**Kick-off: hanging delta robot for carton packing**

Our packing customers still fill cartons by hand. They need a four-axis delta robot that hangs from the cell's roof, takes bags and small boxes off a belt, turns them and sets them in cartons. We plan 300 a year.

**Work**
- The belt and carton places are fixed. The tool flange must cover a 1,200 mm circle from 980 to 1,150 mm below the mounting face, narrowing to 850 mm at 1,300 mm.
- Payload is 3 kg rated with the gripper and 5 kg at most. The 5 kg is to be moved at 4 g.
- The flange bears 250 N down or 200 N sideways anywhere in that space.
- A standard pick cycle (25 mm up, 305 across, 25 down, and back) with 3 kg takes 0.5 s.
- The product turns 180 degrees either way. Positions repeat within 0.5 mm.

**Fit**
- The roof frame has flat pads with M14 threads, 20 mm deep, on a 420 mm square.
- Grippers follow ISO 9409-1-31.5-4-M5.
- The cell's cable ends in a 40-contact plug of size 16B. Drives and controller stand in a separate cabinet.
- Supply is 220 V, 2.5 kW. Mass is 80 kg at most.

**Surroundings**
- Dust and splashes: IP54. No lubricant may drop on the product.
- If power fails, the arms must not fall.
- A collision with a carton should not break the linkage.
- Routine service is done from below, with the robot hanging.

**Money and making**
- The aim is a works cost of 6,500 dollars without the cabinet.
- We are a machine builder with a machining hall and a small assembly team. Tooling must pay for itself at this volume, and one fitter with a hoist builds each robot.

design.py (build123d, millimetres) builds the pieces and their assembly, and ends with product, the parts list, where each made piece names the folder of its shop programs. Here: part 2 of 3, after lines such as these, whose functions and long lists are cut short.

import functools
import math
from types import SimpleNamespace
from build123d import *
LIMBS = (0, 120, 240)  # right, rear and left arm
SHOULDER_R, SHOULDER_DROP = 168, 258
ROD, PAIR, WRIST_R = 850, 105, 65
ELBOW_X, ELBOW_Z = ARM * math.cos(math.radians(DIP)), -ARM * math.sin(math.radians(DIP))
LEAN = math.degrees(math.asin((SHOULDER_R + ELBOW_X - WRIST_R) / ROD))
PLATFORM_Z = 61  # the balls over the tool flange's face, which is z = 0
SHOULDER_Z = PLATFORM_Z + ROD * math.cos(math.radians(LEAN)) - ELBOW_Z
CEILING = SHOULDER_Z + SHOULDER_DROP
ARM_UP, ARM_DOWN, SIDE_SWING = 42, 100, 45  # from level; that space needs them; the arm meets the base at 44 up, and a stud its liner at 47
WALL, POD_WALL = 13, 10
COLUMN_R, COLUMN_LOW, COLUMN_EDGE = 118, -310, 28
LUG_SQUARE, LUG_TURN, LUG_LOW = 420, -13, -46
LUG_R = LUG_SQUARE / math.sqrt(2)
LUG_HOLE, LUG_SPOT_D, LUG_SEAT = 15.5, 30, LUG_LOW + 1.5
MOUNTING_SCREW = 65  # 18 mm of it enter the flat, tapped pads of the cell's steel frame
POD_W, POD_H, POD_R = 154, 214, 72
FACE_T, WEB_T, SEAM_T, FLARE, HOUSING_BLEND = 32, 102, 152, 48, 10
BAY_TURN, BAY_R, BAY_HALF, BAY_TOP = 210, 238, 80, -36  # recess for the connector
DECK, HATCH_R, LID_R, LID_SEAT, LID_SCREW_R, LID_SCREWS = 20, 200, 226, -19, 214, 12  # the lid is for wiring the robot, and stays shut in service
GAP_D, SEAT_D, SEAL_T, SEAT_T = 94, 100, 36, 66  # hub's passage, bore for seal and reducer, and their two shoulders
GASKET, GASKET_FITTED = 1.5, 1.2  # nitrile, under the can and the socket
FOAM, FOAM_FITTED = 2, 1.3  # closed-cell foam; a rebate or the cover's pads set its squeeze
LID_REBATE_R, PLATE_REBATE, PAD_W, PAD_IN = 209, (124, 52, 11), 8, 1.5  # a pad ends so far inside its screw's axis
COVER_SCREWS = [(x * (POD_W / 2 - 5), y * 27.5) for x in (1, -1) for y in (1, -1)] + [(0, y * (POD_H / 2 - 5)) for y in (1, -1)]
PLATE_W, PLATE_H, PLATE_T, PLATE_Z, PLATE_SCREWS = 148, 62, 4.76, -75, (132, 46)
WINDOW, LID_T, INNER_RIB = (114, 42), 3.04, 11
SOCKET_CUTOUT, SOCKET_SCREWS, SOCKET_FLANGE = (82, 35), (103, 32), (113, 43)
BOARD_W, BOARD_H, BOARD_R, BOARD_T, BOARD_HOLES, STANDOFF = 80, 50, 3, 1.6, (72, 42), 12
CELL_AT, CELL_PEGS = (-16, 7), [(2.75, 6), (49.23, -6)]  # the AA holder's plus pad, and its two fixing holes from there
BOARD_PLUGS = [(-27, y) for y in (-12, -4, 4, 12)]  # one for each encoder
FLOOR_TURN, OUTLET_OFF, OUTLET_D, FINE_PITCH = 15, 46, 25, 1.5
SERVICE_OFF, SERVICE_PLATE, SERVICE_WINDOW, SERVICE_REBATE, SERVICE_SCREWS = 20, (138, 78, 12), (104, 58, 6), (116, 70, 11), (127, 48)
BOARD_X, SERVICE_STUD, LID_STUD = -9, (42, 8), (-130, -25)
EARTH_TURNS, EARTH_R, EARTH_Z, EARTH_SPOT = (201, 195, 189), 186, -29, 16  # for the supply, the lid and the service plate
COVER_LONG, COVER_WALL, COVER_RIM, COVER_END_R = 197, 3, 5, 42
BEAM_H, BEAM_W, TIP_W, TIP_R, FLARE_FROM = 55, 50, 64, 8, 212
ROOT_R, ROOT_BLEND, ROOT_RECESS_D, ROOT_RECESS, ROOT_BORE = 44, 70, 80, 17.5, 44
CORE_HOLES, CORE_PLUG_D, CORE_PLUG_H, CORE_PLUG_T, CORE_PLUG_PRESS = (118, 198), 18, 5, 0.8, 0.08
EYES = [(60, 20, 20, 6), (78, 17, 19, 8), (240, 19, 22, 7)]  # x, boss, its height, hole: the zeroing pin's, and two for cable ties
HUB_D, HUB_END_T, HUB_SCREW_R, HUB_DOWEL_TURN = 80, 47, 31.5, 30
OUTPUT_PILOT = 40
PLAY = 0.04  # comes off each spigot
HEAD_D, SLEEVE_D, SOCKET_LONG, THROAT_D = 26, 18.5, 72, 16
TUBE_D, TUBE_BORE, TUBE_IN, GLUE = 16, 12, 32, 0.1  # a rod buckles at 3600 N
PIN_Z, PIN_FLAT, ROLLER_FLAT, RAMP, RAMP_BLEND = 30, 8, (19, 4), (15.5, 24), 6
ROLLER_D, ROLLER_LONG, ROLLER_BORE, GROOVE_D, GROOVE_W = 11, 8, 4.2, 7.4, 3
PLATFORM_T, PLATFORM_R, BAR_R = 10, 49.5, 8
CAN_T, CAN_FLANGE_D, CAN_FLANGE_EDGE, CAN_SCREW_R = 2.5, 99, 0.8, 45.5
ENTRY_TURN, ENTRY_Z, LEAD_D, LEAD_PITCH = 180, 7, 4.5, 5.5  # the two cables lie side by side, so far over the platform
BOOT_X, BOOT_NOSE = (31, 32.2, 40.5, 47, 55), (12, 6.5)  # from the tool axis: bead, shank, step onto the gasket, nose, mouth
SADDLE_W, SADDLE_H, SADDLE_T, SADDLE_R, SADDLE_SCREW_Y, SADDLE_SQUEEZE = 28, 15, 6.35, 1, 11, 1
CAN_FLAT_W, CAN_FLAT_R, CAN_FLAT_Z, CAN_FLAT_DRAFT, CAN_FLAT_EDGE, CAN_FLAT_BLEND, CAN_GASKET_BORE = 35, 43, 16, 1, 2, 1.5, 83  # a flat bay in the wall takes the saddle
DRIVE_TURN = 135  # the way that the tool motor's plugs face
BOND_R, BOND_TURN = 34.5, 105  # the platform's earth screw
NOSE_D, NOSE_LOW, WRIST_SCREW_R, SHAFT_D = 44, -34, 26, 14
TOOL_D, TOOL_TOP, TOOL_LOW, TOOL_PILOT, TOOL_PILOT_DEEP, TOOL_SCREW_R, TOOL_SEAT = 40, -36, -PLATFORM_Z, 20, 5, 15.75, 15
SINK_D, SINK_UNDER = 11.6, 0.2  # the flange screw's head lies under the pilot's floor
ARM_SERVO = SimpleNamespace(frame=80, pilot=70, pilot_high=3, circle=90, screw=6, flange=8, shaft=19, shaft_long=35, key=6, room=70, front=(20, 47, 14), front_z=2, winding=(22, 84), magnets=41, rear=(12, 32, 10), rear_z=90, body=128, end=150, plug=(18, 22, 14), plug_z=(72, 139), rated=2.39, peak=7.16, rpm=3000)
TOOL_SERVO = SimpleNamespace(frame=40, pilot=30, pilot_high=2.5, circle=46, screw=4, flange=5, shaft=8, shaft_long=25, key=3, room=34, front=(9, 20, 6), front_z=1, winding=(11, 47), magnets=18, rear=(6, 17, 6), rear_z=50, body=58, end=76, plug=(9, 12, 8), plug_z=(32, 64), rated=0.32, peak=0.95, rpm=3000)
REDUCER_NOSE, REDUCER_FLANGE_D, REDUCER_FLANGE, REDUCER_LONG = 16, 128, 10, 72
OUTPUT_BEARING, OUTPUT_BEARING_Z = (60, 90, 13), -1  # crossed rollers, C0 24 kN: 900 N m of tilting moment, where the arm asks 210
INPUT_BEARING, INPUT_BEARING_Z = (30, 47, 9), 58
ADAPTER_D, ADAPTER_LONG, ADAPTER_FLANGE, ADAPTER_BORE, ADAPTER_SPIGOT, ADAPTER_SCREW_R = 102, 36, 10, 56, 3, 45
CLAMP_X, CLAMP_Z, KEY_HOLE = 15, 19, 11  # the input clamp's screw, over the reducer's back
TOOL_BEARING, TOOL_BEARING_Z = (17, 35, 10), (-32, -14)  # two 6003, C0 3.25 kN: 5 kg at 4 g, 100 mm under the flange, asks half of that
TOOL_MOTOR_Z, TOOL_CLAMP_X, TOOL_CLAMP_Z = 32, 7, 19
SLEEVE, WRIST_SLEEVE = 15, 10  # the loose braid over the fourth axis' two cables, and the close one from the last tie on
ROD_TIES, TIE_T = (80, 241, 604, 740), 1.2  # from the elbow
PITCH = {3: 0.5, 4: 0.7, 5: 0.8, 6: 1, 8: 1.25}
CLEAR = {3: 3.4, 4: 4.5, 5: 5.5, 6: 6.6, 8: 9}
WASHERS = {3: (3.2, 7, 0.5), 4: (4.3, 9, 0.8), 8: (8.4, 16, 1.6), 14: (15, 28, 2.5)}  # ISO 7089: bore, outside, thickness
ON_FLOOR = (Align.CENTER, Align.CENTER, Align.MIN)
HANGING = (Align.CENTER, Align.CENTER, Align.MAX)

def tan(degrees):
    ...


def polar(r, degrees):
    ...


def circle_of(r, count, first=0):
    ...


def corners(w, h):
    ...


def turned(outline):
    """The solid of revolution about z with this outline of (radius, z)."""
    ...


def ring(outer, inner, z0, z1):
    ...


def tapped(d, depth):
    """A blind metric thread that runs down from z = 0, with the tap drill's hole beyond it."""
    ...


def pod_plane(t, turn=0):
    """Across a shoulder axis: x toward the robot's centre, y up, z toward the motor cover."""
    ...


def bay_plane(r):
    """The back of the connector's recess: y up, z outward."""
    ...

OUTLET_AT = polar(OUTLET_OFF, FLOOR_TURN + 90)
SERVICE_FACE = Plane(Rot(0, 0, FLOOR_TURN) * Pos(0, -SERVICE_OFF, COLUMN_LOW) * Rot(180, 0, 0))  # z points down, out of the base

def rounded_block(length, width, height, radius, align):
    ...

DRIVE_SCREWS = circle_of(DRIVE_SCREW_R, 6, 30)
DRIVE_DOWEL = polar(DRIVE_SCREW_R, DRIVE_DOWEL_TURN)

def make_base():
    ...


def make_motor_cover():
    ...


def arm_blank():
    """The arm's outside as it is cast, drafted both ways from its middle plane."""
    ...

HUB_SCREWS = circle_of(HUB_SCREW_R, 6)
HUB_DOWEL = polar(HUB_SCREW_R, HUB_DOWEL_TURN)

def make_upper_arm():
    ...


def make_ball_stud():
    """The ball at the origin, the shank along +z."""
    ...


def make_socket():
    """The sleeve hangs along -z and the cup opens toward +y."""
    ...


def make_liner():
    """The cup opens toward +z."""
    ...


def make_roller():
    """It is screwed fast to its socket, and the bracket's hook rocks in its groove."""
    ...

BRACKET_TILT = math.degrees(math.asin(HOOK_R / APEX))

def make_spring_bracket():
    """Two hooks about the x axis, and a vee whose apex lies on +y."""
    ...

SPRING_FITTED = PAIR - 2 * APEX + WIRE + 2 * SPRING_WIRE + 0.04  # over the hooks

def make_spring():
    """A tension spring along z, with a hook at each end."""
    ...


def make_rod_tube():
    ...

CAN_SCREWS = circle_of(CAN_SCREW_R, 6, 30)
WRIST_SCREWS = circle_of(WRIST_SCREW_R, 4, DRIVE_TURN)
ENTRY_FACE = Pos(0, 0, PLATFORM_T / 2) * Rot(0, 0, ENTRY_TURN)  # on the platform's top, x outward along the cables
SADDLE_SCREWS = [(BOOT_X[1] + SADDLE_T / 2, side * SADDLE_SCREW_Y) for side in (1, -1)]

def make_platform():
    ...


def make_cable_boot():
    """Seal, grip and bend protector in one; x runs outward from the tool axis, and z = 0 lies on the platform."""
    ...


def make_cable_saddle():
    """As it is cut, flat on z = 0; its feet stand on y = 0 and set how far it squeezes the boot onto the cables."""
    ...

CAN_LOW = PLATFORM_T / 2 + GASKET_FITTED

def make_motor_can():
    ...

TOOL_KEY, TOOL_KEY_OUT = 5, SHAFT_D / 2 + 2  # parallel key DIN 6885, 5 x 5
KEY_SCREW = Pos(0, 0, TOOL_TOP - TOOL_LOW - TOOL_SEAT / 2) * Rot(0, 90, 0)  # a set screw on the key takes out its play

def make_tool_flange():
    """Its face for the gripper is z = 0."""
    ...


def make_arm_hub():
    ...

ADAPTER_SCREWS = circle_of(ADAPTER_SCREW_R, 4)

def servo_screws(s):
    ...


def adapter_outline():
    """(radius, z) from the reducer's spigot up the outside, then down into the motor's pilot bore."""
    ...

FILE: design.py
def make_motor_adapter():
    # Centres the motor on the reducer, on whose back z = 0 lies
    with BuildPart() as part:
        with BuildSketch(Plane.XZ):
            Polygon(*adapter_outline(), align=None)
        revolve(axis=Axis.Z)
        with BuildSketch(Plane.XY.offset(ADAPTER_FLANGE)):
            Circle(ADAPTER_D)
            Rectangle(ARM_SERVO.frame, ARM_SERVO.frame, mode=Mode.SUBTRACT)
        extrude(amount=ADAPTER_LONG, mode=Mode.SUBTRACT)
        with Locations(*ADAPTER_SCREWS):
            Hole(CLEAR[5] / 2)
        with Locations((0, 0, ADAPTER_LONG)), Locations(*servo_screws(ARM_SERVO)):
            add(tapped(6, 15), mode=Mode.SUBTRACT)
        with Locations(Pos(CLAMP_X, 0, CLAMP_Z) * Rot(-90, 0, 0)):  # the key's way to the input clamp
            Cylinder(KEY_HOLE / 2, ADAPTER_D / 2, align=ON_FLOOR, mode=Mode.SUBTRACT)
    return part.part


# ================================================================ sheet pieces, gaskets and the board
LID_HOLES = circle_of(LID_SCREW_R, LID_SCREWS)
STANDOFF_D, STANDOFF_THREAD = 4.2, 5  # blind, so that no water passes through them
STANDOFFS = [(BOARD_X + x, y) for x, y in corners(*BOARD_HOLES)]
EARTH_STUD_D, EARTH_STUD = 5, 15


def sheet(thickness, outline, window=None, holes=()):
    """A flat piece on z = 0; holes are (diameter, places)."""
    with BuildPart() as part:
        with BuildSketch():
            add(outline)
            if window:
                add(window, mode=Mode.SUBTRACT)
            for d, places in holes:
                with Locations(*places):
                    Circle(d / 2, mode=Mode.SUBTRACT)
        extrude(amount=thickness)
    return part.part


def make_lid():
    return sheet(LID_T, Circle(LID_R), holes=[(CLEAR[5], LID_HOLES), (EARTH_STUD_D, [LID_STUD])])


def make_lid_gasket():
    return sheet(FOAM, Circle(LID_REBATE_R - 0.5), Circle(HATCH_R + 1.5))


def make_connector_plate():
    return sheet(PLATE_T, RectangleRounded(PLATE_W, PLATE_H, 8), RectangleRounded(*SOCKET_CUTOUT, 3), [(CLEAR[5], corners(*PLATE_SCREWS)), (4, corners(*SOCKET_SCREWS))])


def make_plate_gasket():
    return sheet(FOAM, RectangleRounded(PLATE_REBATE[0] - 0.6, PLATE_REBATE[1] - 0.6, PLATE_REBATE[2]), RectangleRounded(*WINDOW, 6))


def make_service_plate():
    return sheet(PLATE_T, RectangleRounded(*SERVICE_PLATE), holes=[(CLEAR[4], corners(*SERVICE_SCREWS)), (STANDOFF_D, STANDOFFS), (EARTH_STUD_D, [SERVICE_STUD])])


def make_service_gasket():
    return sheet(FOAM, RectangleRounded(SERVICE_REBATE[0] - 0.6, SERVICE_REBATE[1] - 0.6, SERVICE_REBATE[2]), RectangleRounded(*SERVICE_WINDOW))


def cover_gasket_outline():
    """Corners as (x, y, radius), with a notch that passes inside each screw and its pad."""
    (x, y), (_, top) = COVER_SCREWS[0], COVER_SCREWS[4]
    w, h, half, deep = POD_W / 2 - 0.5, POD_H / 2 - 0.5, PAD_W / 2 + 0.3, 2.3
    quarter = [(w, y - half, 0), (x - deep, y - half, 1), (x - deep, y + half, 1), (w, y + half, 0), (w, h, POD_R - 0.5), (half, h, 0), (half, top - deep, 1)]
    side = quarter + [(-u, v, r) for u, v, r in quarter[::-1]]
    return side + [(-u, -v, r) for u, v, r in side]


def make_cover_gasket():
    with BuildSketch() as outline:
        Polygon(*[corner[:2] for corner in cover_gasket_outline()], align=None)
        for x, y, radius in cover_gasket_outline():
            if radius:
                fillet(outline.vertices().sort_by_distance((x, y, 0))[0], radius)
    less = POD_WALL + 1
    return sheet(FOAM, outline.sketch, RectangleRounded(POD_W - 2 * less, POD_H - 2 * less, POD_R - less))


def make_can_gasket():
    return sheet(GASKET, Circle(CAN_FLANGE_D / 2), Circle(CAN_GASKET_BORE / 2), [(CLEAR[3], CAN_SCREWS)])


def make_battery_board():
    return sheet(BOARD_T, RectangleRounded(BOARD_W, BOARD_H, BOARD_R), holes=[(3.2, corners(*BOARD_HOLES)), (2.64, [Vector(CELL_AT) + peg for peg in CELL_PEGS])])


# ================================================================ bought: servos
# The bearings of servos and reducers are one piece each, drawn clear of their shafts
RUN = 0.05  # between the turning and the standing parts of a bought unit


def bearing(bore, outer, width):
    """A sealed rolling bearing on z = 0."""
    a, b = bore / 2 + RUN, outer / 2
    step = (b - a) / 3.5
    return turned([(a, 0), (a + step, 0), (a + step, 0.5), (b - step, 0.5), (b - step, 0), (b, 0), (b, width), (b - step, width), (b - step, width - 0.5), (a + step, width - 0.5), (a + step, width), (a, width)])


def plug_socket(s, z):
    """The socket on a servo's +y side, keyed by one bevelled corner."""
    w, length, high = s.plug
    with BuildPart() as part:
        with Locations((0, s.frame / 2 - 6, z)):
            Box(w, 6 + high / 2, length * 0.7, align=(Align.CENTER, Align.MIN, Align.CENTER))
        with Locations((0, s.frame / 2, z)):
            add(plug_nose(s), mode=Mode.SUBTRACT)
    return part.part


def plug_nose(s, grip=0):
    w, length, high = s.plug
    with BuildPart() as part:
        with BuildSketch(Plane.XZ) as nose:
            Rectangle(w - 3 + grip, length * 0.7 - 3 + grip)
            chamfer(nose.vertices().sort_by_distance((w, length, 0))[0], w / 6)
        extrude(amount=-high / 2)
    return part.part


def make_plug(s):
    """An angled, keyed plug; its lead leaves toward -z."""
    w, length, high = s.plug
    with BuildPart() as part:
        with Locations((0, high / 2, 0)):
            add(rounded_block(w, high, length, 1.5, (Align.CENTER, Align.MIN, Align.CENTER)))
        add(plug_nose(s, 0.04))
    return part.part


def make_servo_case(s):
    """Flange, frame and both bearing shields; z = 0 is the flange's face."""
    room, front, rear = s.room / 2, s.front[1] / 2, s.rear[1] / 2
    with BuildPart() as part:
        with BuildSketch() as frame:
            Rectangle(s.frame, s.frame)
            chamfer(frame.vertices(), s.frame / 16)
        extrude(amount=s.body)
        Cylinder((s.pilot - PLAY) / 2, s.pilot_high, align=HANGING)
        with Locations(*servo_screws(s)):
            Hole(CLEAR[s.screw] / 2)
        with BuildSketch(Plane.XY.offset(s.flange)), PolarLocations(s.circle / 2 + 10, 4, 45):
            SlotCenterToCenter(20, 2.2 * s.screw)
        extrude(amount=s.body, mode=Mode.SUBTRACT)
        lip, a, b = s.front[0] / 2 + 0.5, s.front_z + s.front[2], s.rear_z + s.rear[2]
        add(turned([(0, -s.pilot_high), (lip, -s.pilot_high), (lip, s.front_z), (front, s.front_z), (front, a), (room, a), (room, s.rear_z), (rear, s.rear_z), (rear, b), (room, b), (room, s.body), (0, s.body)]), mode=Mode.SUBTRACT)
        add(plug_socket(s, s.plug_z[0]) - ring(s.room, 1, 0, s.body))
    return part.part


def make_servo_stator(s):
    """The laminated stack with its end windings."""
    (a, b), r, bore, head = s.winding, s.room / 2, s.magnets / 2 + 0.5, s.frame / 10
    return turned([(bore + 1, a), (r - 2, a), (r - 2, a + head), (r, a + head), (r, b - head), (r - 2, b - head), (r - 2, b), (bore + 1, b), (bore + 1, b - head), (bore, b - head), (bore, a + head), (bore + 1, a + head)])


def make_servo_rotor(s):
    """The keyed shaft with its magnets and the encoder's disc."""
    (a, b), head, front, rear, shaft = s.winding, s.frame / 10, s.front[0] / 2, s.rear[0] / 2, s.shaft / 2
    ahead, behind, disc = s.front_z + s.front[2] + RUN, s.rear_z - RUN, s.body + 4
    with BuildPart() as part:
        add(turned([(0, -s.shaft_long), (shaft - 0.5, -s.shaft_long), (shaft, 0.5 - s.shaft_long), (shaft, -s.pilot_high), (front, -s.pilot_high), (front, ahead), (front + 1.5, ahead), (front + 1.5, a + head), (s.magnets / 2, a + head), (s.magnets / 2, b - head), (rear + 1.5, b - head), (rear + 1.5, behind), (rear, behind), (rear, disc), (s.frame / 4, disc), (s.frame / 4, disc + 1), (0, disc + 1)]))
        with Locations((0, 0, 3 - s.shaft_long)):
            Box(shaft + 0.4 * s.key, s.key, s.shaft_long - 12, align=(Align.MAX, Align.CENTER, Align.MIN))
    return part.part


def make_servo_brake(s):
    """Spring-applied: magnet body, armature and friction disc."""
    a, r, bore = s.rear_z + s.rear[2], s.room / 2, s.rear[0] / 2 + 0.5
    return turned([(s.rear[1] / 2 + 1, a), (r, a), (r, a + 16), (r - 3, a + 16), (r - 3, a + 24), (bore, a + 24), (bore, a + 2), (s.rear[1] / 2 + 1, a + 2)])


def make_servo_encoder(s):
    """The absolute encoder's board with its read head."""
    with BuildPart() as part:
        with Locations((0, 0, s.body + 7)):
            Cylinder(s.room / 2, 1.6, align=ON_FLOOR)
            with Locations((s.frame / 5, 0)):
                Box(s.frame / 8, s.frame / 8, 1.5, align=HANGING)
    return part.part


def make_servo_cap(s):
    with BuildPart() as part:
        with Locations((0, 0, s.body)):
            Cylinder(s.frame / 2 - 1, s.end - s.body, align=ON_FLOOR)
        fillet(part.edges().sort_by(Axis.Z)[-1], s.frame / 20)
        add(plug_socket(s, s.plug_z[1]))
        with Locations((0, 0, s.body)):
            Cylinder(s.room / 2, s.end - s.body - 3, align=ON_FLOOR, mode=Mode.SUBTRACT)
    return part.part


# ================================================================ bought: reducers; the planets aren't drawn
OUTPUT_Z, OUTPUT_THREAD = HUB_END_T - SEAT_T, 16
MOTOR_Z = REDUCER_LONG + ADAPTER_LONG


def thread(d, start, way, length, male=False, pitch=None):
    return {"male": male, "d": d, "pitch": pitch or PITCH[d], "from": list(start), "to": [a + b * length for a, b in zip(start, way)]}


def make_reducer_case():
    """z = 0 lies on the seat in the base."""
    nose, flange, body, (_, big, wide), (_, small, narrow) = (SEAT_D - PLAY) / 2, REDUCER_FLANGE_D / 2, SEAT_D / 2, OUTPUT_BEARING, INPUT_BEARING
    front, pilot, back = OUTPUT_BEARING_Z, ARM_SERVO.pilot / 2, REDUCER_LONG - ADAPTER_SPIGOT - 1
    with BuildPart() as part:
        add(turned([(HUB_D / 2 + 0.3, -REDUCER_NOSE), (nose - 1, -REDUCER_NOSE), (nose, 1 - REDUCER_NOSE), (nose, 0), (flange, 0), (flange, REDUCER_FLANGE), (body, REDUCER_FLANGE), (body, REDUCER_LONG), (pilot + 0.5, REDUCER_LONG), (pilot, REDUCER_LONG - 0.5), (pilot, back), (small / 2 - 2, back), (small / 2 - 2, INPUT_BEARING_Z + narrow), (small / 2, INPUT_BEARING_Z + narrow), (small / 2, INPUT_BEARING_Z),
                    (41, INPUT_BEARING_Z), (41, front + wide), (big / 2, front + wide), (big / 2, front), (HUB_D / 2 + 0.3, front)]))
        with Locations((0, 0, REDUCER_FLANGE)):
            with Locations(*DRIVE_SCREWS):
                Hole(CLEAR[6] / 2, REDUCER_FLANGE)
            with Locations(DRIVE_DOWEL):
                Hole(2.55, REDUCER_FLANGE)
        with Locations((0, 0, REDUCER_LONG)), Locations(*ADAPTER_SCREWS):
            add(tapped(5, 12), mode=Mode.SUBTRACT)
    return part.part


def make_reducer_output():
    """Planet carrier and output flange, to the gear maker's own pattern: pilot 40 H7, six M8 and a 6 H7 dowel hole on 63."""
    front, journal = OUTPUT_BEARING_Z, OUTPUT_BEARING[0] / 2
    pack, end = front + OUTPUT_BEARING[2] + RUN, INPUT_BEARING_Z - 1
    with BuildPart() as part:
        add(turned([(0, OUTPUT_Z + 6), (OUTPUT_PILOT / 2, OUTPUT_Z + 6), (OUTPUT_PILOT / 2, OUTPUT_Z + 0.5), (OUTPUT_PILOT / 2 + 0.5, OUTPUT_Z), (HUB_D / 2, OUTPUT_Z), (HUB_D / 2, front - RUN), (journal, front - RUN), (journal, pack), (38, pack), (38, end), (6.6, end), (6.6, 30), (0, 30)]))
        with Locations((0, 0, OUTPUT_Z)):
            with Locations(*HUB_SCREWS):
                Cylinder(4, OUTPUT_THREAD, align=ON_FLOOR, mode=Mode.SUBTRACT)
            with Locations(HUB_DOWEL):
                Cylinder(3.02, 10, align=ON_FLOOR, mode=Mode.SUBTRACT)
    return part.part


def clamp_hub(s, outline, top, deep, screw, x, z):
    """An input shaft whose slit, keyed hub is drawn onto a servo's shaft by one screw."""
    with BuildPart() as part:
        add(turned(outline))
        with Locations((0, 0, top)):
            Cylinder(s.shaft / 2, deep, align=HANGING, mode=Mode.SUBTRACT)
            Box(s.shaft / 2 + 0.4 * s.key + 0.2, s.key, deep - 1, align=(Align.MAX, Align.CENTER, Align.MAX), mode=Mode.SUBTRACT)
            Box(s.shaft * 2, 1, 2 * (top - z), align=(Align.MIN, Align.CENTER, Align.MAX), mode=Mode.SUBTRACT)
        with Locations(Pos(x, 0, z) * Rot(-90, 0, 0)):
            Cylinder(screw / 2, 30, align=HANGING, mode=Mode.SUBTRACT)
            Cylinder(CLEAR[screw] / 2, screw - 1, align=ON_FLOOR, mode=Mode.SUBTRACT)
            with Locations((0, 0, screw - 1)):
                Cylinder(screw - 0.1, 30, align=ON_FLOOR, mode=Mode.SUBTRACT)
    return part.part


def make_reducer_input():
    journal, a, top = INPUT_BEARING[0] / 2, INPUT_BEARING_Z + INPUT_BEARING[2] + RUN, MOTOR_Z - 7
    return clamp_hub(ARM_SERVO, [(0, 31), (6.5, 31), (6.5, INPUT_BEARING_Z - 0.9), (journal + 2, INPUT_BEARING_Z - 0.9), (journal + 2, INPUT_BEARING_Z - RUN), (journal, INPUT_BEARING_Z - RUN), (journal, a), (21, a), (21, top), (0, top)], top, 29, 5, CLAMP_X, REDUCER_LONG + CLAMP_Z)


def make_tool_reducer_case():
    """In the platform's coordinates."""
    nose, seat, top, (front, rear), (bore, big, wide) = (NOSE_D - PLAY) / 2, PLATFORM_T / 2, TOOL_MOTOR_Z, TOOL_BEARING_Z, TOOL_BEARING
    lip = bore / 2 + 0.3
    with BuildPart() as part:
        add(turned([(0, NOSE_LOW), (nose - 1, NOSE_LOW), (nose, NOSE_LOW + 1), (nose, seat), (WRIST_SCREW_R + 4.5, seat), (WRIST_SCREW_R + 4.5, seat + 5), (21, seat + 5), (21, top), (0, top)]))
        with BuildSketch(Plane.XY.offset(top)):
            RectangleRounded(42.2, 42.2, 4)
        extrude(amount=-9.5)
        add(turned([(0, NOSE_LOW), (lip, NOSE_LOW), (lip, front), (big / 2, front), (big / 2, front + wide), (15.5, front + wide), (15.5, rear), (big / 2, rear), (big / 2, rear + wide), (16.5, rear + wide), (16.5, 4), (12, 4), (12, top - 3), (15, top - 3), (15, top), (0, top)]), mode=Mode.SUBTRACT)
        with Locations((0, 0, seat + 5)), PolarLocations(WRIST_SCREW_R, 4):
            Hole(CLEAR[4] / 2, 5)
        with Locations((0, 0, top)), Locations(*servo_screws(TOOL_SERVO)):
            Cylinder(2, 9, align=HANGING, mode=Mode.SUBTRACT)
        with Locations(Pos(TOOL_CLAMP_X, 0, TOOL_CLAMP_Z) * Rot(-90, 0, 0)):
            Cylinder(3.2, 30, align=ON_FLOOR, mode=Mode.SUBTRACT)
    return part.part


SHAFT_END, SHAFT_THREAD = TOOL_TOP - TOOL_SEAT, 12.5


def make_tool_reducer_output():
    r, journal, shoulder = (SHAFT_D - PLAY / 2) / 2, TOOL_BEARING[0] / 2, TOOL_BEARING_Z[1] + TOOL_BEARING[2] + RUN
    with BuildPart() as part:
        add(turned([(0, SHAFT_END), (r - 0.6, SHAFT_END), (r, SHAFT_END + 0.6), (r, NOSE_LOW - 1), (journal, NOSE_LOW - 1), (journal, shoulder), (journal + 2, shoulder), (journal + 2, shoulder + 1), (16, shoulder + 1), (16, 3), (2.6, 3), (2.6, -5), (0, -5)]))
        with Locations((0, 0, SHAFT_END + 1)):
            Box(TOOL_KEY_OUT, TOOL_KEY - PLAY / 2, TOOL_SEAT - 2, align=(Align.MIN, Align.CENTER, Align.MIN))
        with Locations(Pos(0, 0, SHAFT_END) * Rot(180, 0, 0)):
            add(tapped(5, SHAFT_THREAD), mode=Mode.SUBTRACT)
    return part.part


def make_tool_reducer_input():
    top = TOOL_MOTOR_Z - 4
    return clamp_hub(TOOL_SERVO, [(0, -4.9), (2.5, -4.9), (2.5, 4.5), (11, 4.5), (11, top), (0, top)], top, 22, 3, TOOL_CLAMP_X, TOOL_CLAMP_Z)


# ================================================================ bought: seals, fittings and screws
def make_lip_seal():
    # Rotary shaft seal DIN 3760, 80 x 100 x 10
    a, b = HUB_D / 2, (SEAT_D + 0.25) / 2  # its rubber coat is larger than the bore
    return turned([(b, 0), (b, 10), (b - 2, 10), (b - 2, 2), (a + 3.5, 2), (a + 3.5, 7.5), (a + 1, 7.5), (a - 0.3, 6), (a - 0.3, 5), (a + 1.5, 3), (a + 1.5, 0)])


def make_connector_housing():
    """z = 0 lies on its gasket."""
    with BuildPart() as part:
        with BuildSketch():
            RectangleRounded(*SOCKET_FLANGE, 4)
        extrude(amount=4)
        with BuildSketch():
            RectangleRounded(92, 43, 5)
        extrude(amount=27)
        with Locations((0, 0, 15)):
            Cylinder(3, 98, rotation=(0, 90, 0))
        with BuildSketch():
            RectangleRounded(*SOCKET_CUTOUT, 3)
            with Locations(*corners(*SOCKET_SCREWS)):
                Circle(CLEAR[4] / 2)
        extrude(amount=27, mode=Mode.SUBTRACT)
    return part.part


def make_connector_gasket():
    return sheet(GASKET, RectangleRounded(*SOCKET_FLANGE, 4), RectangleRounded(*SOCKET_CUTOUT, 3), [(CLEAR[4], corners(*SOCKET_SCREWS))])


def make_connector_insert():
    """The robot has the pins, so that the live cable ends in covered contacts."""
    with BuildPart() as part:
        with BuildSketch(Plane.XY.offset(1)):
            RectangleRounded(*SOCKET_CUTOUT, 3)
        extrude(amount=13)
        with Locations((0, 0, 14)), GridLocations(6.6, 7, 10, 4):
            Cylinder(1.25, 10, align=ON_FLOOR)
    return part.part


def make_connector_lever():
    """The locking lever, swung up."""
    with BuildPart() as part:
        with BuildSketch(Plane.YZ) as side:
            Polygon((-6, 9), (5, 9), (12, 18), (27, 18), (27, 26), (-2, 29), (-6, 24), align=None)
            fillet(side.vertices(), 2)
            with Locations((0, 15)):
                Circle(3, mode=Mode.SUBTRACT)
        extrude(amount=47.5, both=True)
        with Locations((0, 22.5, 0)):
            Box(92, 60, 80, align=(Align.CENTER, Align.MAX, Align.CENTER), mode=Mode.SUBTRACT)
    return part.part


def hex_body(outline, across, spans):
    """A turned fitting with a hexagon on each span of (z, height)."""
    with BuildPart() as part:
        add(turned(outline))
        for z, high in spans:
            with BuildSketch(Plane.XY.offset(z)):
                RegularPolygon(across / 2, 6, major_radius=False)
            extrude(amount=high)
    return part.part


COUPLING_D, COUPLING, OUTLET_THREAD, PLUG_LONG = 23, (9, 19), 10, 62  # the M23 x 1 coupling thread, from and to


def plug_key(play):
    """The plug's nose with its key, in the socket's coordinates."""
    with BuildPart() as part:
        with BuildSketch(Plane.XY.offset(COUPLING[0])):
            Circle(9 + play)
            Rectangle(10 + play, 2.5 + 2 * play, align=(Align.MIN, Align.CENTER))
        extrude(amount=COUPLING[1] - COUPLING[0])
    return part.part


def make_harness_socket():
    # Screws into the base by an M25 x 1.5 thread along -z
    r, coupling = OUTLET_D / 2, COUPLING_D / 2
    with BuildPart() as part:
        add(hex_body([(0, -OUTLET_THREAD), (r - 0.8, -OUTLET_THREAD), (r, 1 - OUTLET_THREAD), (r, 5), (coupling, 5), (coupling, COUPLING[1]), (0, COUPLING[1])], 29, [(0, 5)]))
        add(plug_key(0.1), mode=Mode.SUBTRACT)
    return part.part


def make_harness_plug():
    # Its coupling nut is drawn in one with it, and its back nut clamps both cables in a two-hole insert
    (start, end), coupling = COUPLING, COUPLING_D / 2
    with BuildPart() as part:
        add(hex_body([(0, end), (coupling, end), (coupling, start), (13.5, start), (13.5, end + 10), (12, end + 11), (11.5, PLUG_LONG - 3), (9, PLUG_LONG), (0, PLUG_LONG)], 24, [(PLUG_LONG - 14, 9)]))
        add(plug_key(0))
        with Locations((0, 0, PLUG_LONG)), GridLocations(LEAD_PITCH, 0, 2, 1):
            Cylinder(LEAD_D / 2, 25, align=HANGING, mode=Mode.SUBTRACT)
    return part.part


def make_nut(d, across, high):
    return sheet(high, RegularPolygon(across / 2, 6, major_radius=False), Circle(d / 2))


def tie(circles, width):
    """A cable tie drawn tight round these (x, y, radius), with its head at the last."""
    with BuildPart() as part:
        for more, mode in ((TIE_T, Mode.ADD), (0, Mode.SUBTRACT)):
            with BuildSketch():
                with BuildLine():
                    ends = []
                    for (x0, y0, r0), (x1, y1, r1) in zip(circles, circles[1:] + circles[:1]):
                        out = math.degrees(math.atan2(y1 - y0, x1 - x0) - math.acos((r0 - r1) / math.hypot(x1 - x0, y1 - y0)))
                        ends.append(out)
                        Line(Vector(x0, y0) + polar(r0 + more, out), Vector(x1, y1) + polar(r1 + more, out))
                    for (x, y, r), a, b in zip(circles, ends[-1:] + ends, ends):
                        CenterArc((x, y), r + more, a, (b - a) % 360)
                make_face()
                if more:
                    x, y, r = circles[-1]
                    with Locations(Pos(x, y) * Rot(0, 0, ends[-1] - 20) * Pos(r + 2.3, 0)):
                        RectangleRounded(4.5, 5.5, 1)
            extrude(amount=width / 2, both=True, mode=mode)
    return part.part


# A motor's power, encoder and battery leads, as (diameter, x, y) where a tie holds them on the adapter's flange
POD_LEADS = [(d, *polar((ADAPTER_D + d) / 2 + 0.1, angle)) for d, angle in ((8, 90), (6, 82), (3, 76))]
LEAD_TIE_Z = REDUCER_LONG + ADAPTER_FLANGE / 2


def make_lead_tie():
    return tie([(0, 0, ADAPTER_D / 2), *[(x, y, d / 2 + 0.1) for d, x, y in POD_LEADS[1::-1]]], 4.8)


SLEEVE_OUT = (TUBE_D + SLEEVE) / 2 + 0.3


def make_rod_tie():
    return tie([(0, -SLEEVE_OUT, SLEEVE / 2 + 0.2), (0, 0, TUBE_D / 2)][::-1], 4.8)


ARM_SLEEVE = [(EYES[1][0], -31, 9), (EYES[2][0], -34, 10)]  # where the ties hold the sleeve against the left arm


def make_arm_tie(k):
    """Through an eye, over the top flange and round the sleeve; x is the arm's y, and y its z."""
    (x, _, boss, hole), (_, y, z) = EYES[k + 1], ARM_SLEEVE[k]
    box = (arm_blank() & Solid.make_box(3.6, 100, 100, Plane((x - 1.8, -50, -50)))).bounding_box()
    edge, top, eye = box.max.Y - 0.3, box.max.Z - 0.3, math.sqrt((hole / 2) ** 2 - 1.8**2) - 0.1
    return tie([(y, z, SLEEVE / 2 + 0.2), (-boss, eye + 0.5, 0.5), (boss, eye + 0.5, 0.5), (edge, top - 4, 0.5), (edge, top, 0.5), (-edge, top, 0.5)], 3.6)


EARTH_STACK = {3: (0.6, 0.4), 5: (1, 0.6)}  # thickness of a ring terminal and of its serrated washer


def make_ring_terminal(d):
    # Ends an earth wire; its barrel points to -x
    thick = EARTH_STACK[d][0]
    with BuildPart() as part:
        with BuildSketch():
            Circle(d)
            Rectangle(1.5 * d, 0.8 * d, align=(Align.MAX, Align.CENTER))
            Circle(d / 2 + 0.15, mode=Mode.SUBTRACT)
        extrude(amount=thick)
        with Locations((-1.3 * d, 0, thick / 2)):
            Box(0.3 * d, 0.8 * d, 0.8 * d, align=ON_FLOOR)
        with Locations((-1.3 * d, 0, 0.92 * d)):
            Cylinder(0.46 * d, 2 * d, rotation=(0, -90, 0), align=ON_FLOOR)
    return part.part


def make_serrated_washer(d):
    return ring(2 * d, d + 0.3, 0, EARTH_STACK[d][1])


def make_washer(d):
    bore, outside, thick = WASHERS[d]
    return ring(outside, bore, 0, thick)


HEADS = {3: (5.5, 2.5), 4: (7, 3), 5: (8.5, 4), 6: (10, 5), 8: (13, 6), 14: (21, 12)}  # ISO 4762: head, key

@functools.cache
def make_screw(d, length, button=False):
    head, key = (1.9 * d, HEADS[d - 1][1]) if button else HEADS[d]
    top = [(head / 2, 0.08 * d), (0.86 * d, 0.22 * d), (0.38 * d + 0.3, 0.55 * d)] if button else [(head / 2, 0.9 * d), (head / 2 - 0.08 * d, d)]
    with BuildPart() as part:
        add(turned([(0, -length), (0.38 * d, -length), (d / 2, 0.12 * d - length), (d / 2, 0), (head / 2, 0), *top, (0, top[-1][1])]))
        with BuildSketch(Plane.XY.offset(top[-1][1])):
            RegularPolygon(key / 2, 6, major_radius=False)
        extrude(amount=-0.55 * top[-1][1], mode=Mode.SUBTRACT)
    return part.part


def make_countersunk_screw(d, length):
    head = 1.12 * d
    with BuildPart() as part:
        add(turned([(0, -length), (0.4 * d, -length), (d / 2, 0.1 * d - length), (d / 2, d / 2 - head), (head, 0), (0, 0)]))
        with BuildSketch():
            RegularPolygon(0.3 * d, 6, major_radius=False)
        extrude(amount=-0.45 * d, mode=Mode.SUBTRACT)
    return part.part


def make_earth_stud():
    r = EARTH_STUD_D / 2
    return turned([(0, 0), (r, 0), (r, EARTH_STUD - 0.6), (r - 0.6, EARTH_STUD), (0, EARTH_STUD)])


def make_set_screw(d, length):
    with BuildPart() as part:
        add(turned([(0, -length), (0.38 * d, -length), (d / 2, 0.12 * d - length), (d / 2, 0), (0, 0)]))
        with BuildSketch():
            RegularPolygon(d / 4, 6, major_radius=False)
        extrude(amount=-0.6 * d, mode=Mode.SUBTRACT)
    return part.part


def make_standoff():
    r, floor = STANDOFF_D / 2, STANDOFF - STANDOFF_THREAD
    return turned([(0, 0), (r, 0), (r, STANDOFF), (1.5, STANDOFF), (1.5, floor), (0, floor)])


def make_core_plug():
    """A drawn cup; its floor goes in first, and its rim is z = 0."""
    r, t, h = (CORE_PLUG_D + CORE_PLUG_PRESS) / 2, CORE_PLUG_T, CORE_PLUG_H
    return turned([(r - t, 0), (r, 0), (r, h - 1), (r - 1, h), (0, h), (0, h - t), (r - t - 0.6, h - t), (r - t, h - t - 0.6)])


def make_dowel(d, length):
    return turned([(0, 0), (d / 2 - 0.5, 0), (d / 2, 0.5), (d / 2, length - 0.5), (d / 2 - 0.5, length), (0, length)])


# ================================================================ places
BASE = Pos(0, 0, CEILING)
PLATFORM = Pos(0, 0, PLATFORM_Z)
CAN = PLATFORM * Pos(0, 0, CAN_LOW)
TOOL_MOTOR = PLATFORM * Pos(0, 0, TOOL_MOTOR_Z) * Rot(0, 0, DRIVE_TURN - 90)
TOOL_INPUT = PLATFORM * Rot(0, 0, DRIVE_TURN - 90)
LID = BASE * Pos(0, 0, LID_SEAT)
SERVICE = BASE * SERVICE_FACE.location
BOARD = SERVICE * Pos(BOARD_X, 0, PLATE_T - STANDOFF) * Rot(180, 0, 0)
PLATE = BASE * bay_plane(BAY_R).location
CONNECTOR = PLATE * Pos(0, 0, PLATE_T + GASKET_FITTED)
OUTLET = BASE * Pos(*OUTLET_AT, COLUMN_LOW) * Rot(180, 0, 0)
ENTRY = PLATFORM * ENTRY_FACE
FLIP = Rot(180, 0, 0)
BASE_EARTHS = [BASE * Rot(0, 0, turn) * Pos(EARTH_R, 0, EARTH_Z) for turn in EARTH_TURNS]
COVER_EARTHS = [LID * Pos(*LID_STUD) * FLIP * Rot(0, 0, 180), SERVICE * Pos(*SERVICE_STUD) * FLIP * Rot(0, 0, -90)]  # on the inner faces
EARTHS = BASE_EARTHS + COVER_EARTHS
BOND = PLATFORM * Rot(0, 0, BOND_TURN) * Pos(BOND_R, 0, PLATFORM_T / 2) * Rot(0, 0, -80)
IN_REBATE = Pos(0, 0, -(FOAM + FOAM_FITTED) / 2)  # a foam gasket is drawn unsqueezed, as far into its cover as into its floor
ARMS = [Rot(0, 0, turn) * Pos(SHOULDER_R, 0, SHOULDER_Z) for turn in LIMBS]
RODS = [arm * Pos(ELBOW_X, side * PAIR / 2, ELBOW_Z) * Rot(0, LEAN, 0) * Rot(0, 0, 90 + 90 * side) for arm in ARMS for side in (-1, 1)]
SOCKETS = [rod * end for rod in RODS for end in (Pos(), Pos(0, 0, -ROD) * Rot(0, 180, 0))]  # elbow and wrist of each rod
STUDS = [socket * Rot(-90, 0, 0) for socket in SOCKETS]
PINS = [socket * Pos(0, 0, -PIN_Z) for socket in SOCKETS]
ROLLERS = [pin * Pos(side * PIN_FLAT, 0, 0) * Rot(0, 90 * side, 0) for pin in PINS for side in (1, -1)]
SPANS = [(4 * limb + end, 4 * limb + end + 2) for limb in range(3) for end in (0, 1)]  # the two sockets that each spring draws together
SPRINGS = [PINS[a] * Pos(0, (PAIR - SPRING_FITTED) / 2, 0) * Rot(-90, 0, 90) for a, _ in SPANS]
LEFT, CABLE_ROD = 2, 4  # the limb and the rod that carry the sleeve


def pods(t, places=((0, 0),)):
    """These places across each of the three shoulder axes, at t."""
    return [BASE * pod_plane(t, turn).location * Pos(*at) for turn in LIMBS for at in places]


def drives(z, places=((0, 0),)):
    return pods(SEAT_T + z, places)


def spots(place, z, places):
    return [place * Pos(x, y, z) for x, y in places]


def at(place, x=0, y=0, z=0):
    return [round(v, 4) for v in (place * Pos(x, y, z)).position]


def way(place, x=0, y=0, z=0):
    return [round(v, 6) for v in ((place * Pos(x, y, z)).position - place.position).normalized()]


def copies(piece, k=0, count=1):
    """The k-th run of so many copies of a piece."""
    return [f"{piece}-{k * count + n + 1}" for n in range(count)]


def copy(piece, k=0):
    return f"{piece}-{k + 1}"


if __name__ == "__main__":
    A, T = ARM_SERVO, TOOL_SERVO
    cover, cover_gasket, seal, adapter, hub, arm = make_motor_cover(), make_cover_gasket(), make_lip_seal(), make_motor_adapter(), make_arm_hub(), make_upper_arm()
    reducer_case, reducer_output, reducer_input = make_reducer_case(), make_reducer_output(), make_reducer_input()
    motor_case, stator, rotor, brake, encoder, cap, plug = (make(A) for make in (make_servo_case, make_servo_stator, make_servo_rotor, make_servo_brake, make_servo_encoder, make_servo_cap, make_plug))
    stud, socket, liner, roller, bracket, spring, tube, rod_tie = make_ball_stud(), make_socket(), make_liner(), make_roller(), make_spring_bracket(), make_spring(), make_rod_tube(), make_rod_tie()
    output_bearing, input_bearing, front_bearing, rear_bearing, tool_bearing = (bearing(*size) for size in (OUTPUT_BEARING, INPUT_BEARING, A.front, A.rear, TOOL_BEARING))
    seat_dowel, hub_dowel, standoff, tool_plug = make_dowel(5, 16), make_dowel(6, 40), make_standoff(), make_plug(T)
    washer, lead_tie, core_plug = {d: make_washer(d) for d in WASHERS}, make_lead_tie(), make_core_plug()
    terminal, earth_washer, earth_stud, earth_nut = make_ring_terminal(5), make_serrated_washer(5), make_earth_stud(), make_nut(5, 8, 4.7)
    assembly = Compound(children=[
        BASE * make_base(),  # Base-1
        *[place * FLIP * washer[14] for place in spots(BASE, LUG_SEAT, circle_of(LUG_R, 4, LUG_TURN))],  # Mounting washer
        *[place * FLIP * make_screw(14, MOUNTING_SCREW) for place in spots(BASE, LUG_SEAT - WASHERS[14][2], circle_of(LUG_R, 4, LUG_TURN))],  # Mounting screw
        LID * IN_REBATE * make_lid_gasket(),  # Lid gasket-1
        LID * make_lid(),  # Lid-1
        *[place * make_screw(5, 10, True) for place in spots(LID, LID_T, LID_HOLES)],  # Lid screw
        SERVICE * IN_REBATE * make_service_gasket(),  # Service gasket-1
        SERVICE * make_service_plate(),  # Service plate-1
        *[place * make_screw(4, 12) for place in spots(SERVICE, PLATE_T, corners(*SERVICE_SCREWS))],  # Service screw
        *[place * FLIP * standoff for place in spots(SERVICE, PLATE_T, STANDOFFS)],  # Standoff
        BOARD * make_battery_board(),  # Battery board-1
        *[place * make_screw(3, 5) for place in spots(BOARD, BOARD_T, corners(*BOARD_HOLES))],  # Board screw
        PLATE * IN_REBATE * make_plate_gasket(),  # Plate gasket-1
        PLATE * make_connector_plate(),  # Connector plate-1
        *[place * make_screw(5, 12) for place in spots(PLATE, PLATE_T, corners(*PLATE_SCREWS))],  # Plate screw
        PLATE * Pos(0, 0, PLATE_T) * make_connector_gasket(),  # Connector gasket-1
        CONNECTOR * make_connector_housing(),  # Connector housing-1
        CONNECTOR * make_connector_insert(),  # Connector insert-1
        CONNECTOR * make_connector_lever(),  # Connector lever-1
        *[place * make_screw(4, 10) for place in spots(CONNECTOR, 4, corners(*SOCKET_SCREWS))],  # Connector screw
        *[place * terminal for place in EARTHS],  # Earth terminal
        *[place * Pos(0, 0, EARTH_STACK[5][0]) * earth_washer for place in EARTHS],  # Earth washer
        *[place * Pos(0, 0, sum(EARTH_STACK[5])) * make_screw(5, 12) for place in BASE_EARTHS],  # Earth screw
        *[place * Pos(0, 0, -thick) * earth_stud for place, thick in zip(COVER_EARTHS, (LID_T, PLATE_T))],  # Earth stud
        *[place * Pos(0, 0, sum(EARTH_STACK[5])) * earth_nut for place in COVER_EARTHS],  # Earth nut
        OUTLET * make_harness_socket(),  # Harness socket-1
        OUTLET * make_harness_plug(),  # Harness plug-1
        *[place * seal for place in pods(SEAL_T)],  # Lip seal
        *[place * seat_dowel for place in drives(-8, [DRIVE_DOWEL])],  # Seat dowel
        *[place * reducer_case for place in drives(0)],  # Reducer case
        *[place * reducer_output for place in drives(0)],  # Reducer output
        *[place * reducer_input for place in drives(0)],  # Reducer input
        *[place * output_bearing for place in drives(OUTPUT_BEARING_Z)],  # Reducer output bearing
        *[place * input_bearing for place in drives(INPUT_BEARING_Z)],  # Reducer input bearing
        *[place * make_screw(6, 20) for place in drives(REDUCER_FLANGE, DRIVE_SCREWS)],  # Reducer screw
        *[place * Rot(-90, 0, 0) * make_screw(5, 16) for place in drives(REDUCER_LONG + CLAMP_Z, [(CLAMP_X, 4)])],  # Clamp screw
        *[place * adapter for place in drives(REDUCER_LONG)],  # Motor adapter
        *[place * make_screw(5, 20) for place in drives(REDUCER_LONG + ADAPTER_FLANGE, ADAPTER_SCREWS)],  # Adapter screw
        *[place * motor_case for place in drives(MOTOR_Z)],  # Motor case
        *[place * stator for place in drives(MOTOR_Z)],  # Motor stator
        *[place * rotor for place in drives(MOTOR_Z)],  # Motor rotor
        *[place * front_bearing for place in drives(MOTOR_Z + A.front_z)],  # Motor front bearing
        *[place * rear_bearing for place in drives(MOTOR_Z + A.rear_z)],  # Motor rear bearing
        *[place * brake for place in drives(MOTOR_Z)],  # Motor brake
        *[place * encoder for place in drives(MOTOR_Z)],  # Motor encoder
        *[place * cap for place in drives(MOTOR_Z)],  # Encoder cap
        *[place * Pos(0, A.frame / 2, z) * plug for place in drives(MOTOR_Z) for z in A.plug_z],  # Motor plug
        *[place * make_screw(6, 20) for place in drives(MOTOR_Z + A.flange, servo_screws(A))],  # Motor screw
        *[place * lead_tie for place in drives(LEAD_TIE_Z)],  # Lead tie
        *[place * Pos(0, 0, (FOAM_FITTED - FOAM) / 2) * cover_gasket for place in pods(SEAM_T)],  # Cover gasket
        *[place * cover for place in pods(SEAM_T + FOAM_FITTED)],  # Motor cover
        *[place * washer[4] for place in pods(SEAM_T + FOAM_FITTED + COVER_RIM, COVER_SCREWS)],  # Cover washer
        *[place * make_screw(4, 16) for place in pods(SEAM_T + FOAM_FITTED + COVER_RIM + WASHERS[4][2], COVER_SCREWS)],  # Cover screw
        *[place * hub for place in pods(0)],  # Arm hub
        *[place * hub_dowel for place in pods(BEAM_W / 2 - 10, [HUB_DOWEL])],  # Hub dowel
        *[place * arm for place in ARMS],  # Upper arm
        *[place * Pos(x, 0, -BEAM_H / 2) * core_plug for place in ARMS for x in CORE_HOLES],  # Core plug
        *[place * FLIP * washer[8] for place in pods(ROOT_RECESS - BEAM_W / 2, HUB_SCREWS)],  # Arm washer
        *[place * FLIP * make_screw(8, 70) for place in pods(ROOT_RECESS - BEAM_W / 2 - WASHERS[8][2], HUB_SCREWS)],  # Arm screw
        *[place * stud for place in STUDS],  # Ball stud
        *[place * liner for place in STUDS],  # Liner
        *[place * socket for place in SOCKETS],  # Socket
        *[place * Pos(0, 0, TUBE_IN - SOCKET_LONG) * tube for place in RODS],  # Rod tube
        *[place * roller for place in ROLLERS],  # Roller
        *[place * Pos(0, 0, ROLLER_LONG) * make_screw(4, 14, True) for place in ROLLERS],  # Roller screw
        *[place * bracket for place in PINS],  # Spring bracket
        *[place * spring for place in SPRINGS],  # Spring
        PLATFORM * make_platform(),  # Platform-1
        TOOL_INPUT * make_tool_reducer_case(),  # Tool reducer case-1
        PLATFORM * make_tool_reducer_output(),  # Tool reducer output-1
        TOOL_INPUT * make_tool_reducer_input(),  # Tool reducer input-1
        *[PLATFORM * Pos(0, 0, z) * tool_bearing for z in TOOL_BEARING_Z],  # Tool reducer bearing
        *[place * make_screw(4, 12) for place in spots(PLATFORM, PLATFORM_T / 2 + 5, WRIST_SCREWS)],  # Tool reducer screw
        TOOL_INPUT * Pos(TOOL_CLAMP_X, 2, TOOL_CLAMP_Z) * Rot(-90, 0, 0) * make_screw(3, 8),  # Tool clamp screw-1
        TOOL_MOTOR * make_servo_case(T),  # Tool motor case-1
        TOOL_MOTOR * make_servo_stator(T),  # Tool motor stator-1
        TOOL_MOTOR * make_servo_rotor(T),  # Tool motor rotor-1
        TOOL_MOTOR * Pos(0, 0, T.front_z) * bearing(*T.front),  # Tool motor front bearing-1
        TOOL_MOTOR * Pos(0, 0, T.rear_z) * bearing(*T.rear),  # Tool motor rear bearing-1
        TOOL_MOTOR * make_servo_encoder(T),  # Tool motor encoder-1
        TOOL_MOTOR * make_servo_cap(T),  # Tool encoder cap-1
        *[TOOL_MOTOR * Pos(0, T.frame / 2, z) * tool_plug for z in T.plug_z],  # Tool motor plug
        *[place * make_screw(4, 12) for place in spots(TOOL_MOTOR, T.flange, servo_screws(T))],  # Tool motor screw
        PLATFORM * Pos(0, 0, TOOL_LOW) * make_tool_flange(),  # Tool flange-1
        PLATFORM * Pos(0, 0, TOOL_LOW + TOOL_PILOT_DEEP + SINK_UNDER) * FLIP * make_countersunk_screw(5, 16),  # Flange screw-1
        PLATFORM * Pos(0, 0, TOOL_LOW) * KEY_SCREW * Pos(0, 0, TOOL_KEY_OUT + 10) * make_set_screw(5, 10),  # Key screw-1
        BOND * make_ring_terminal(3),  # Platform earth terminal-1
        BOND * Pos(0, 0, EARTH_STACK[3][0]) * make_serrated_washer(3),  # Platform earth washer-1
        BOND * Pos(0, 0, sum(EARTH_STACK[3])) * make_screw(3, 6),  # Platform earth screw-1
        PLATFORM * Pos(0, 0, PLATFORM_T / 2) * make_can_gasket(),  # Can gasket-1
        CAN * make_motor_can(),  # Motor can-1
        ENTRY * make_cable_boot(),  # Cable boot-1
        ENTRY * Plane.YZ.offset(BOOT_X[1]).location * make_cable_saddle(),  # Cable saddle-1
        *[place * make_screw(3, 20) for place in spots(ENTRY, SADDLE_H, SADDLE_SCREWS)],  # Saddle screw
        *[place * washer[3] for place in spots(CAN, CAN_T, CAN_SCREWS)],  # Can washer
        *[place * make_screw(3, 12) for place in spots(CAN, CAN_T + WASHERS[3][2], CAN_SCREWS)],  # Can screw
        ARMS[LEFT] * Plane.YZ.offset(EYES[1][0]).location * make_arm_tie(0),  # Root tie-1
        ARMS[LEFT] * Plane.YZ.offset(EYES[2][0]).location * make_arm_tie(1),  # Tip tie-1
        *[RODS[CABLE_ROD] * Pos(0, 0, -z) * rod_tie for z in ROD_TIES],  # Rod tie
    ])

    WHITE, BLACK = "#dfe8f2 paint", "black plastic"
    SERVO = "AC servo motor 220 V 750 W, 80 frame, 2.39 N m at 3000 rpm, with 24 V spring brake and absolute encoder"
    SMALL_SERVO = "AC servo motor 220 V 100 W, 40 frame, 0.32 N m at 3000 rpm, with absolute encoder"
    REDUCER = "planetary reducer 30:1, flange output on a crossed roller bearing, pilot 100, 3 arcmin, 110 N m rated"
    SMALL_REDUCER = "planetary reducer 10:1, size 42, keyed shaft 14, 3 arcmin"
    SOCKET_16B = "industrial bulkhead socket size 16B, 40 pins and PE, 16 A 500 V, IP65, with locking lever"

    def made(piece, material, finish, **more):
        return {piece: {"folder": piece.lower().replace(" ", "_"), "material": material, "finish": finish, **more}}

    def bought(piece, name, finish, material, grams, **more):
        return {piece: {"bought": name, "finish": finish, "material": material, "grams": grams, **more}}

    def screws(finish, **sizes):
        return {piece.replace("_", " "): {"bought": size if " " in size else f"ISO4762 {size}", "finish": finish} for piece, size in sizes.items()}

    def motor_parts(k):
        return [copy(piece, k) for piece in ("Motor case", "Motor stator", "Motor rotor", "Motor front bearing", "Motor rear bearing", "Motor brake", "Motor encoder", "Encoder cap")]

    def reducer_parts(k):
        return [copy(piece, k) for piece in ("Reducer case", "Reducer output", "Reducer input", "Reducer input bearing", "Reducer output bearing")]

    def put(names, place, x=0, y=0, z=0):
        """These come from so far off along an axis of a place."""
        return {"put": [names] if isinstance(names, str) else names, "from": way(place, x, y, z), "travel": abs(x + y + z)}

    def on(body, place, *points):
        """Stations of a cable on a body: (x, y, z), or ((x, y, z), heading) where something holds it straight."""
        return [(body, Vector(at(place, *p[0])), way(place, *p[1])) if len(p) == 2 else (body, Vector(at(place, *p)), None) for p in points]

    def cable(d, *runs, finish="black rubber"):
        """At a free station the cable lies along the circle through its two neighbours."""
        stations, through = [station for run in runs for station in run], []
        for k, (body, point, heading) in enumerate(stations):
            if heading is None:
                behind, ahead = point - stations[k - 1][1], stations[k + 1][1] - point
                heading = [round(v, 4) for v in (behind / behind.length**2 + ahead / ahead.length**2).normalized()]
            through.append([body, list(point), heading])
        return {"d": d, "finish": finish, "through": through}

    TOOL_MOTOR_PARTS = [copy(piece) for piece in ("Tool motor case", "Tool motor stator", "Tool motor rotor", "Tool motor front bearing", "Tool motor rear bearing", "Tool motor encoder", "Tool encoder cap")]
    TOOL_REDUCER_PARTS = [copy(piece) for piece in ("Tool reducer case", "Tool reducer output", "Tool reducer input")] + copies("Tool reducer bearing", 0, 2)
    BOND_PARTS = [copy(f"Platform earth {piece}") for piece in ("terminal", "washer", "screw")]
    AXES = pods(0)
    ELBOW_STUDS = [[copy("Ball stud", 4 * k + n) for n in (0, 2)] for k in range(3)]
    WRIST_STUDS = [copy("Ball stud", 2 * n + 1) for n in range(6)]
    SWING = {"tilt": [-SIDE_SWING, SIDE_SWING], "lean": [-SIDE_SWING, SIDE_SWING], "turn": [-120, 120]}

    def drive_steps(k):
        axis = AXES[k]
        return [
            put(copy("Lip seal", k), axis, z=130), put(copy("Seat dowel", k), axis, z=110),
            {"group": f"drive {k + 1}", "steps": [
                {"put": reducer_parts(k)}, put(copy("Motor adapter", k), axis, z=50), put(copies("Adapter screw", k, 4), axis, z=50),
                put(motor_parts(k), axis, z=50), put(copies("Motor screw", k, 4), axis, z=150), put(copy("Clamp screw", k), axis, y=60)]},
            put(f"@drive {k + 1}", axis, z=120), put(copies("Reducer screw", k, 6), axis, z=280),
            {"group": f"hub {k + 1}", "steps": [{"put": [copy("Arm hub", k)]}, put(copy("Hub dowel", k), axis, z=-50)]},
            put(f"@hub {k + 1}", axis, z=-35),
            {"group": f"arm {k + 1}", "steps": [{"put": [copy("Upper arm", k)]}, put(copies("Core plug", k, 2), ARMS[k], z=-10), put(ELBOW_STUDS[k][0], axis, z=-25), put(ELBOW_STUDS[k][1], axis, z=25)]},
            put(f"@arm {k + 1}", axis, z=-15), put(copies("Arm washer", k, 6), axis, z=-25), put(copies("Arm screw", k, 6), axis, z=-95)]

    def earth_steps(k, fastener):
        return [put(name, EARTHS[k], z=40) for name in (copy("Earth terminal", k), copy("Earth washer", k), fastener)]

    def stud_steps(k):
        return [put(copy("Earth stud", k), COVER_EARTHS[k], z=-20), *earth_steps(len(BASE_EARTHS) + k, copy("Earth nut", k))]

    def rod_steps(n):
        ends = (2 * n, 2 * n + 1)
        return {"group": f"rod {n + 1}", "steps": [{"put": [copy("Rod tube", n)]}, *[step for e in ends for step in (
            put(copy("Socket", e), SOCKETS[e], z=40), put(copy("Liner", e), SOCKETS[e], y=15),
            *[put(copy(piece, r), ROLLERS[r], z=20) for r in (2 * e, 2 * e + 1) for piece in ("Roller", "Roller screw")])]]}

    def hook_on(e):
        """A bracket, threaded into its spring's eye, comes in between the rods, passes over its rollers and is drawn back into their grooves."""
        moves = ((5, way(PINS[e], 0, -1, tan(BRACKET_TILT))), (12.5, way(PINS[e], z=1)), (30, way(PINS[e], y=1)), (60, way(RODS[e // 4 * 2], x=1)))
        return {"put": [copy("Spring bracket", e)], "path": [[far * v for v in heading] for far, heading in moves]}

    IN, OUT, ALONG, INWARD = (0, 0, -1), (0, 0, 1), (1, 0, 0), (-1, 0, 0)

    def from_socket(x, y):
        """A lead leaves its contacts at the back of the connector's insert."""
        return on("base", CONNECTOR, ((x, y, 1), IN), ((x, y, -30), IN))

    def into_pod(k, n):
        """Lead n comes down into a pod and passes through the tie on its motor's adapter."""
        _, x, y = POD_LEADS[n]
        return on("base", AXES[k], ((2 * x, 135, 70), (0, -1, 0)), ((x, y, SEAT_T + REDUCER_LONG), OUT), ((x, y, SEAT_T + REDUCER_LONG + ADAPTER_FLANGE), OUT))

    def drive_lead(k, n, row, finish, *to_plug):
        """From the connector across the bowl to a plug of the motor."""
        column, (d, x, _) = (5, -27, 29)[k], POD_LEADS[n]
        start, riser = Vector(at(CONNECTOR, column, row, -60)), Vector(at(AXES[k], 2 * x, SHOULDER_DROP + PLATE_Z + row, 70))
        heading = (riser - start).normalized()
        return cable(d, from_socket(column, row), on("base", Pos(), (tuple(riser - heading * 45), tuple(heading))), into_pod(k, n), on("base", AXES[k], *to_plug), finish=finish)

    def from_board(k):
        return on("base", BOARD, ((*BOARD_PLUGS[k], BOARD_T), OUT), ((*BOARD_PLUGS[k], BOARD_T + 25), OUT))

    def battery_lead(k):
        """It winds up the column, slack enough for the service plate to come down, and ends in the encoder's plug."""
        coil = on("base", BASE * Rot(0, 0, LIMBS[k]), *[(*polar(r - 6 * k, angle), z + 8 * k) for r, angle, z in ((72, -150, -235), (80, -75, -210), (80, 5, -170))])
        return cable(3, from_board(k), coil, on("base", AXES[k], (55, 158, 64)), into_pod(k, 2),
                     on("base", AXES[k], ((22, PLUG_Y + 4, PLUG_END[0] + 10), OUT), ((5, PLUG_Y, PLUG_END[1]), OUT)), finish="red rubber")

    def barrel(place, way_out, d=5, body="base"):
        """An earth wire's end in its ring terminal, which it leaves (1) or enters (-1)."""
        return on(body, place, ((-3.3 * d, 0, 0.92 * d), (-way_out, 0, 0)))

    PLUG_Y, PLUG_END = A.frame / 2 + A.plug[2], [SEAT_T + MOTOR_Z + z - A.plug[1] / 2 for z in A.plug_z]
    TOOL_PLUG_Y, TOOL_PLUG_END = T.frame / 2 + T.plug[2], [z - T.plug[1] / 2 for z in T.plug_z]
    LEFT_LIMB, SLEEVE_ROD = Rot(0, 0, LIMBS[LEFT]), f"rod {CABLE_ROD + 1}"
    TIED = [((0, -SLEEVE_OUT, -z), (0, lean, -1)) for z, lean in zip(ROD_TIES, (0.15, 0, 0, -0.15))]
    # The sleeve bows out at the elbow and at the wrist. Its cables slide through the ties, and bend at R 28 or more all over the working space; the wrist's bow is wider for it
    SLEEVE_RUN = [
        on("base", OUTLET, ((0, 0, PLUG_LONG), OUT)),
        on("base", BASE * LEFT_LIMB, (-22, -29, -409), (14, -30, -445), (108, -32, -466), (201, -39, -416)),
        on(f"arm {LEFT + 1}", ARMS[LEFT], (45, -49, -105), (40, -48, -58), (50, -40, -16), (ARM_SLEEVE[0], (1, 0.15, 0.5)), (118, -29, 17), (170, -29, 12), (205, -28, 11), (ARM_SLEEVE[1], (1, -0.4, -0.1)),
           ((275, -51, 9), (0.9, -0.5, -0.2)), ((302, -68, -10), (0.5, -0.35, -0.75))),
        on(SLEEVE_ROD, RODS[CABLE_ROD], ((-4, -23, -7), (0.55, -0.15, -0.85)), ((5, -24, -43), (-0.1, 0.1, -1.15)), *TIED[:2], (2, -17, -315), (9, -17, -390), (4, -17, -500), TIED[2], (11, -17, -675), TIED[3]),
    ]
    WRIST_RUN = [
        on(SLEEVE_ROD, RODS[CABLE_ROD], TIED[3], ((4, -27, -769), (0.2, -0.55, -0.8)), ((3, -40, -808), (-0.25, -0.05, -0.9))),
        on("platform", ENTRY, ((100, 10, 9), (-0.95, -0.45, -0.3)), ((BOOT_X[-1], 0, ENTRY_Z), INWARD)),
    ]

    def tail(side, plug, finish, *between):
        """A cable's cores leave its jacket in the boot, turn aside before the reducer and climb to a plug of the tool motor"""
        rise = on("platform", ENTRY, ((BOOT_X[0] + 3, side * LEAD_PITCH / 2, ENTRY_Z), INWARD), ((26.5, side * 5, 9), (-0.7, side * 0.5, 0.45)), ((23, side * 11.5, 14), (0, side * 0.8, 0.6)), ((23, side * 16, 23), OUT), *between)
        return cable(3, rise, on("platform", TOOL_MOTOR, ((0, TOOL_PLUG_Y, TOOL_PLUG_END[plug]), OUT)), finish=finish)
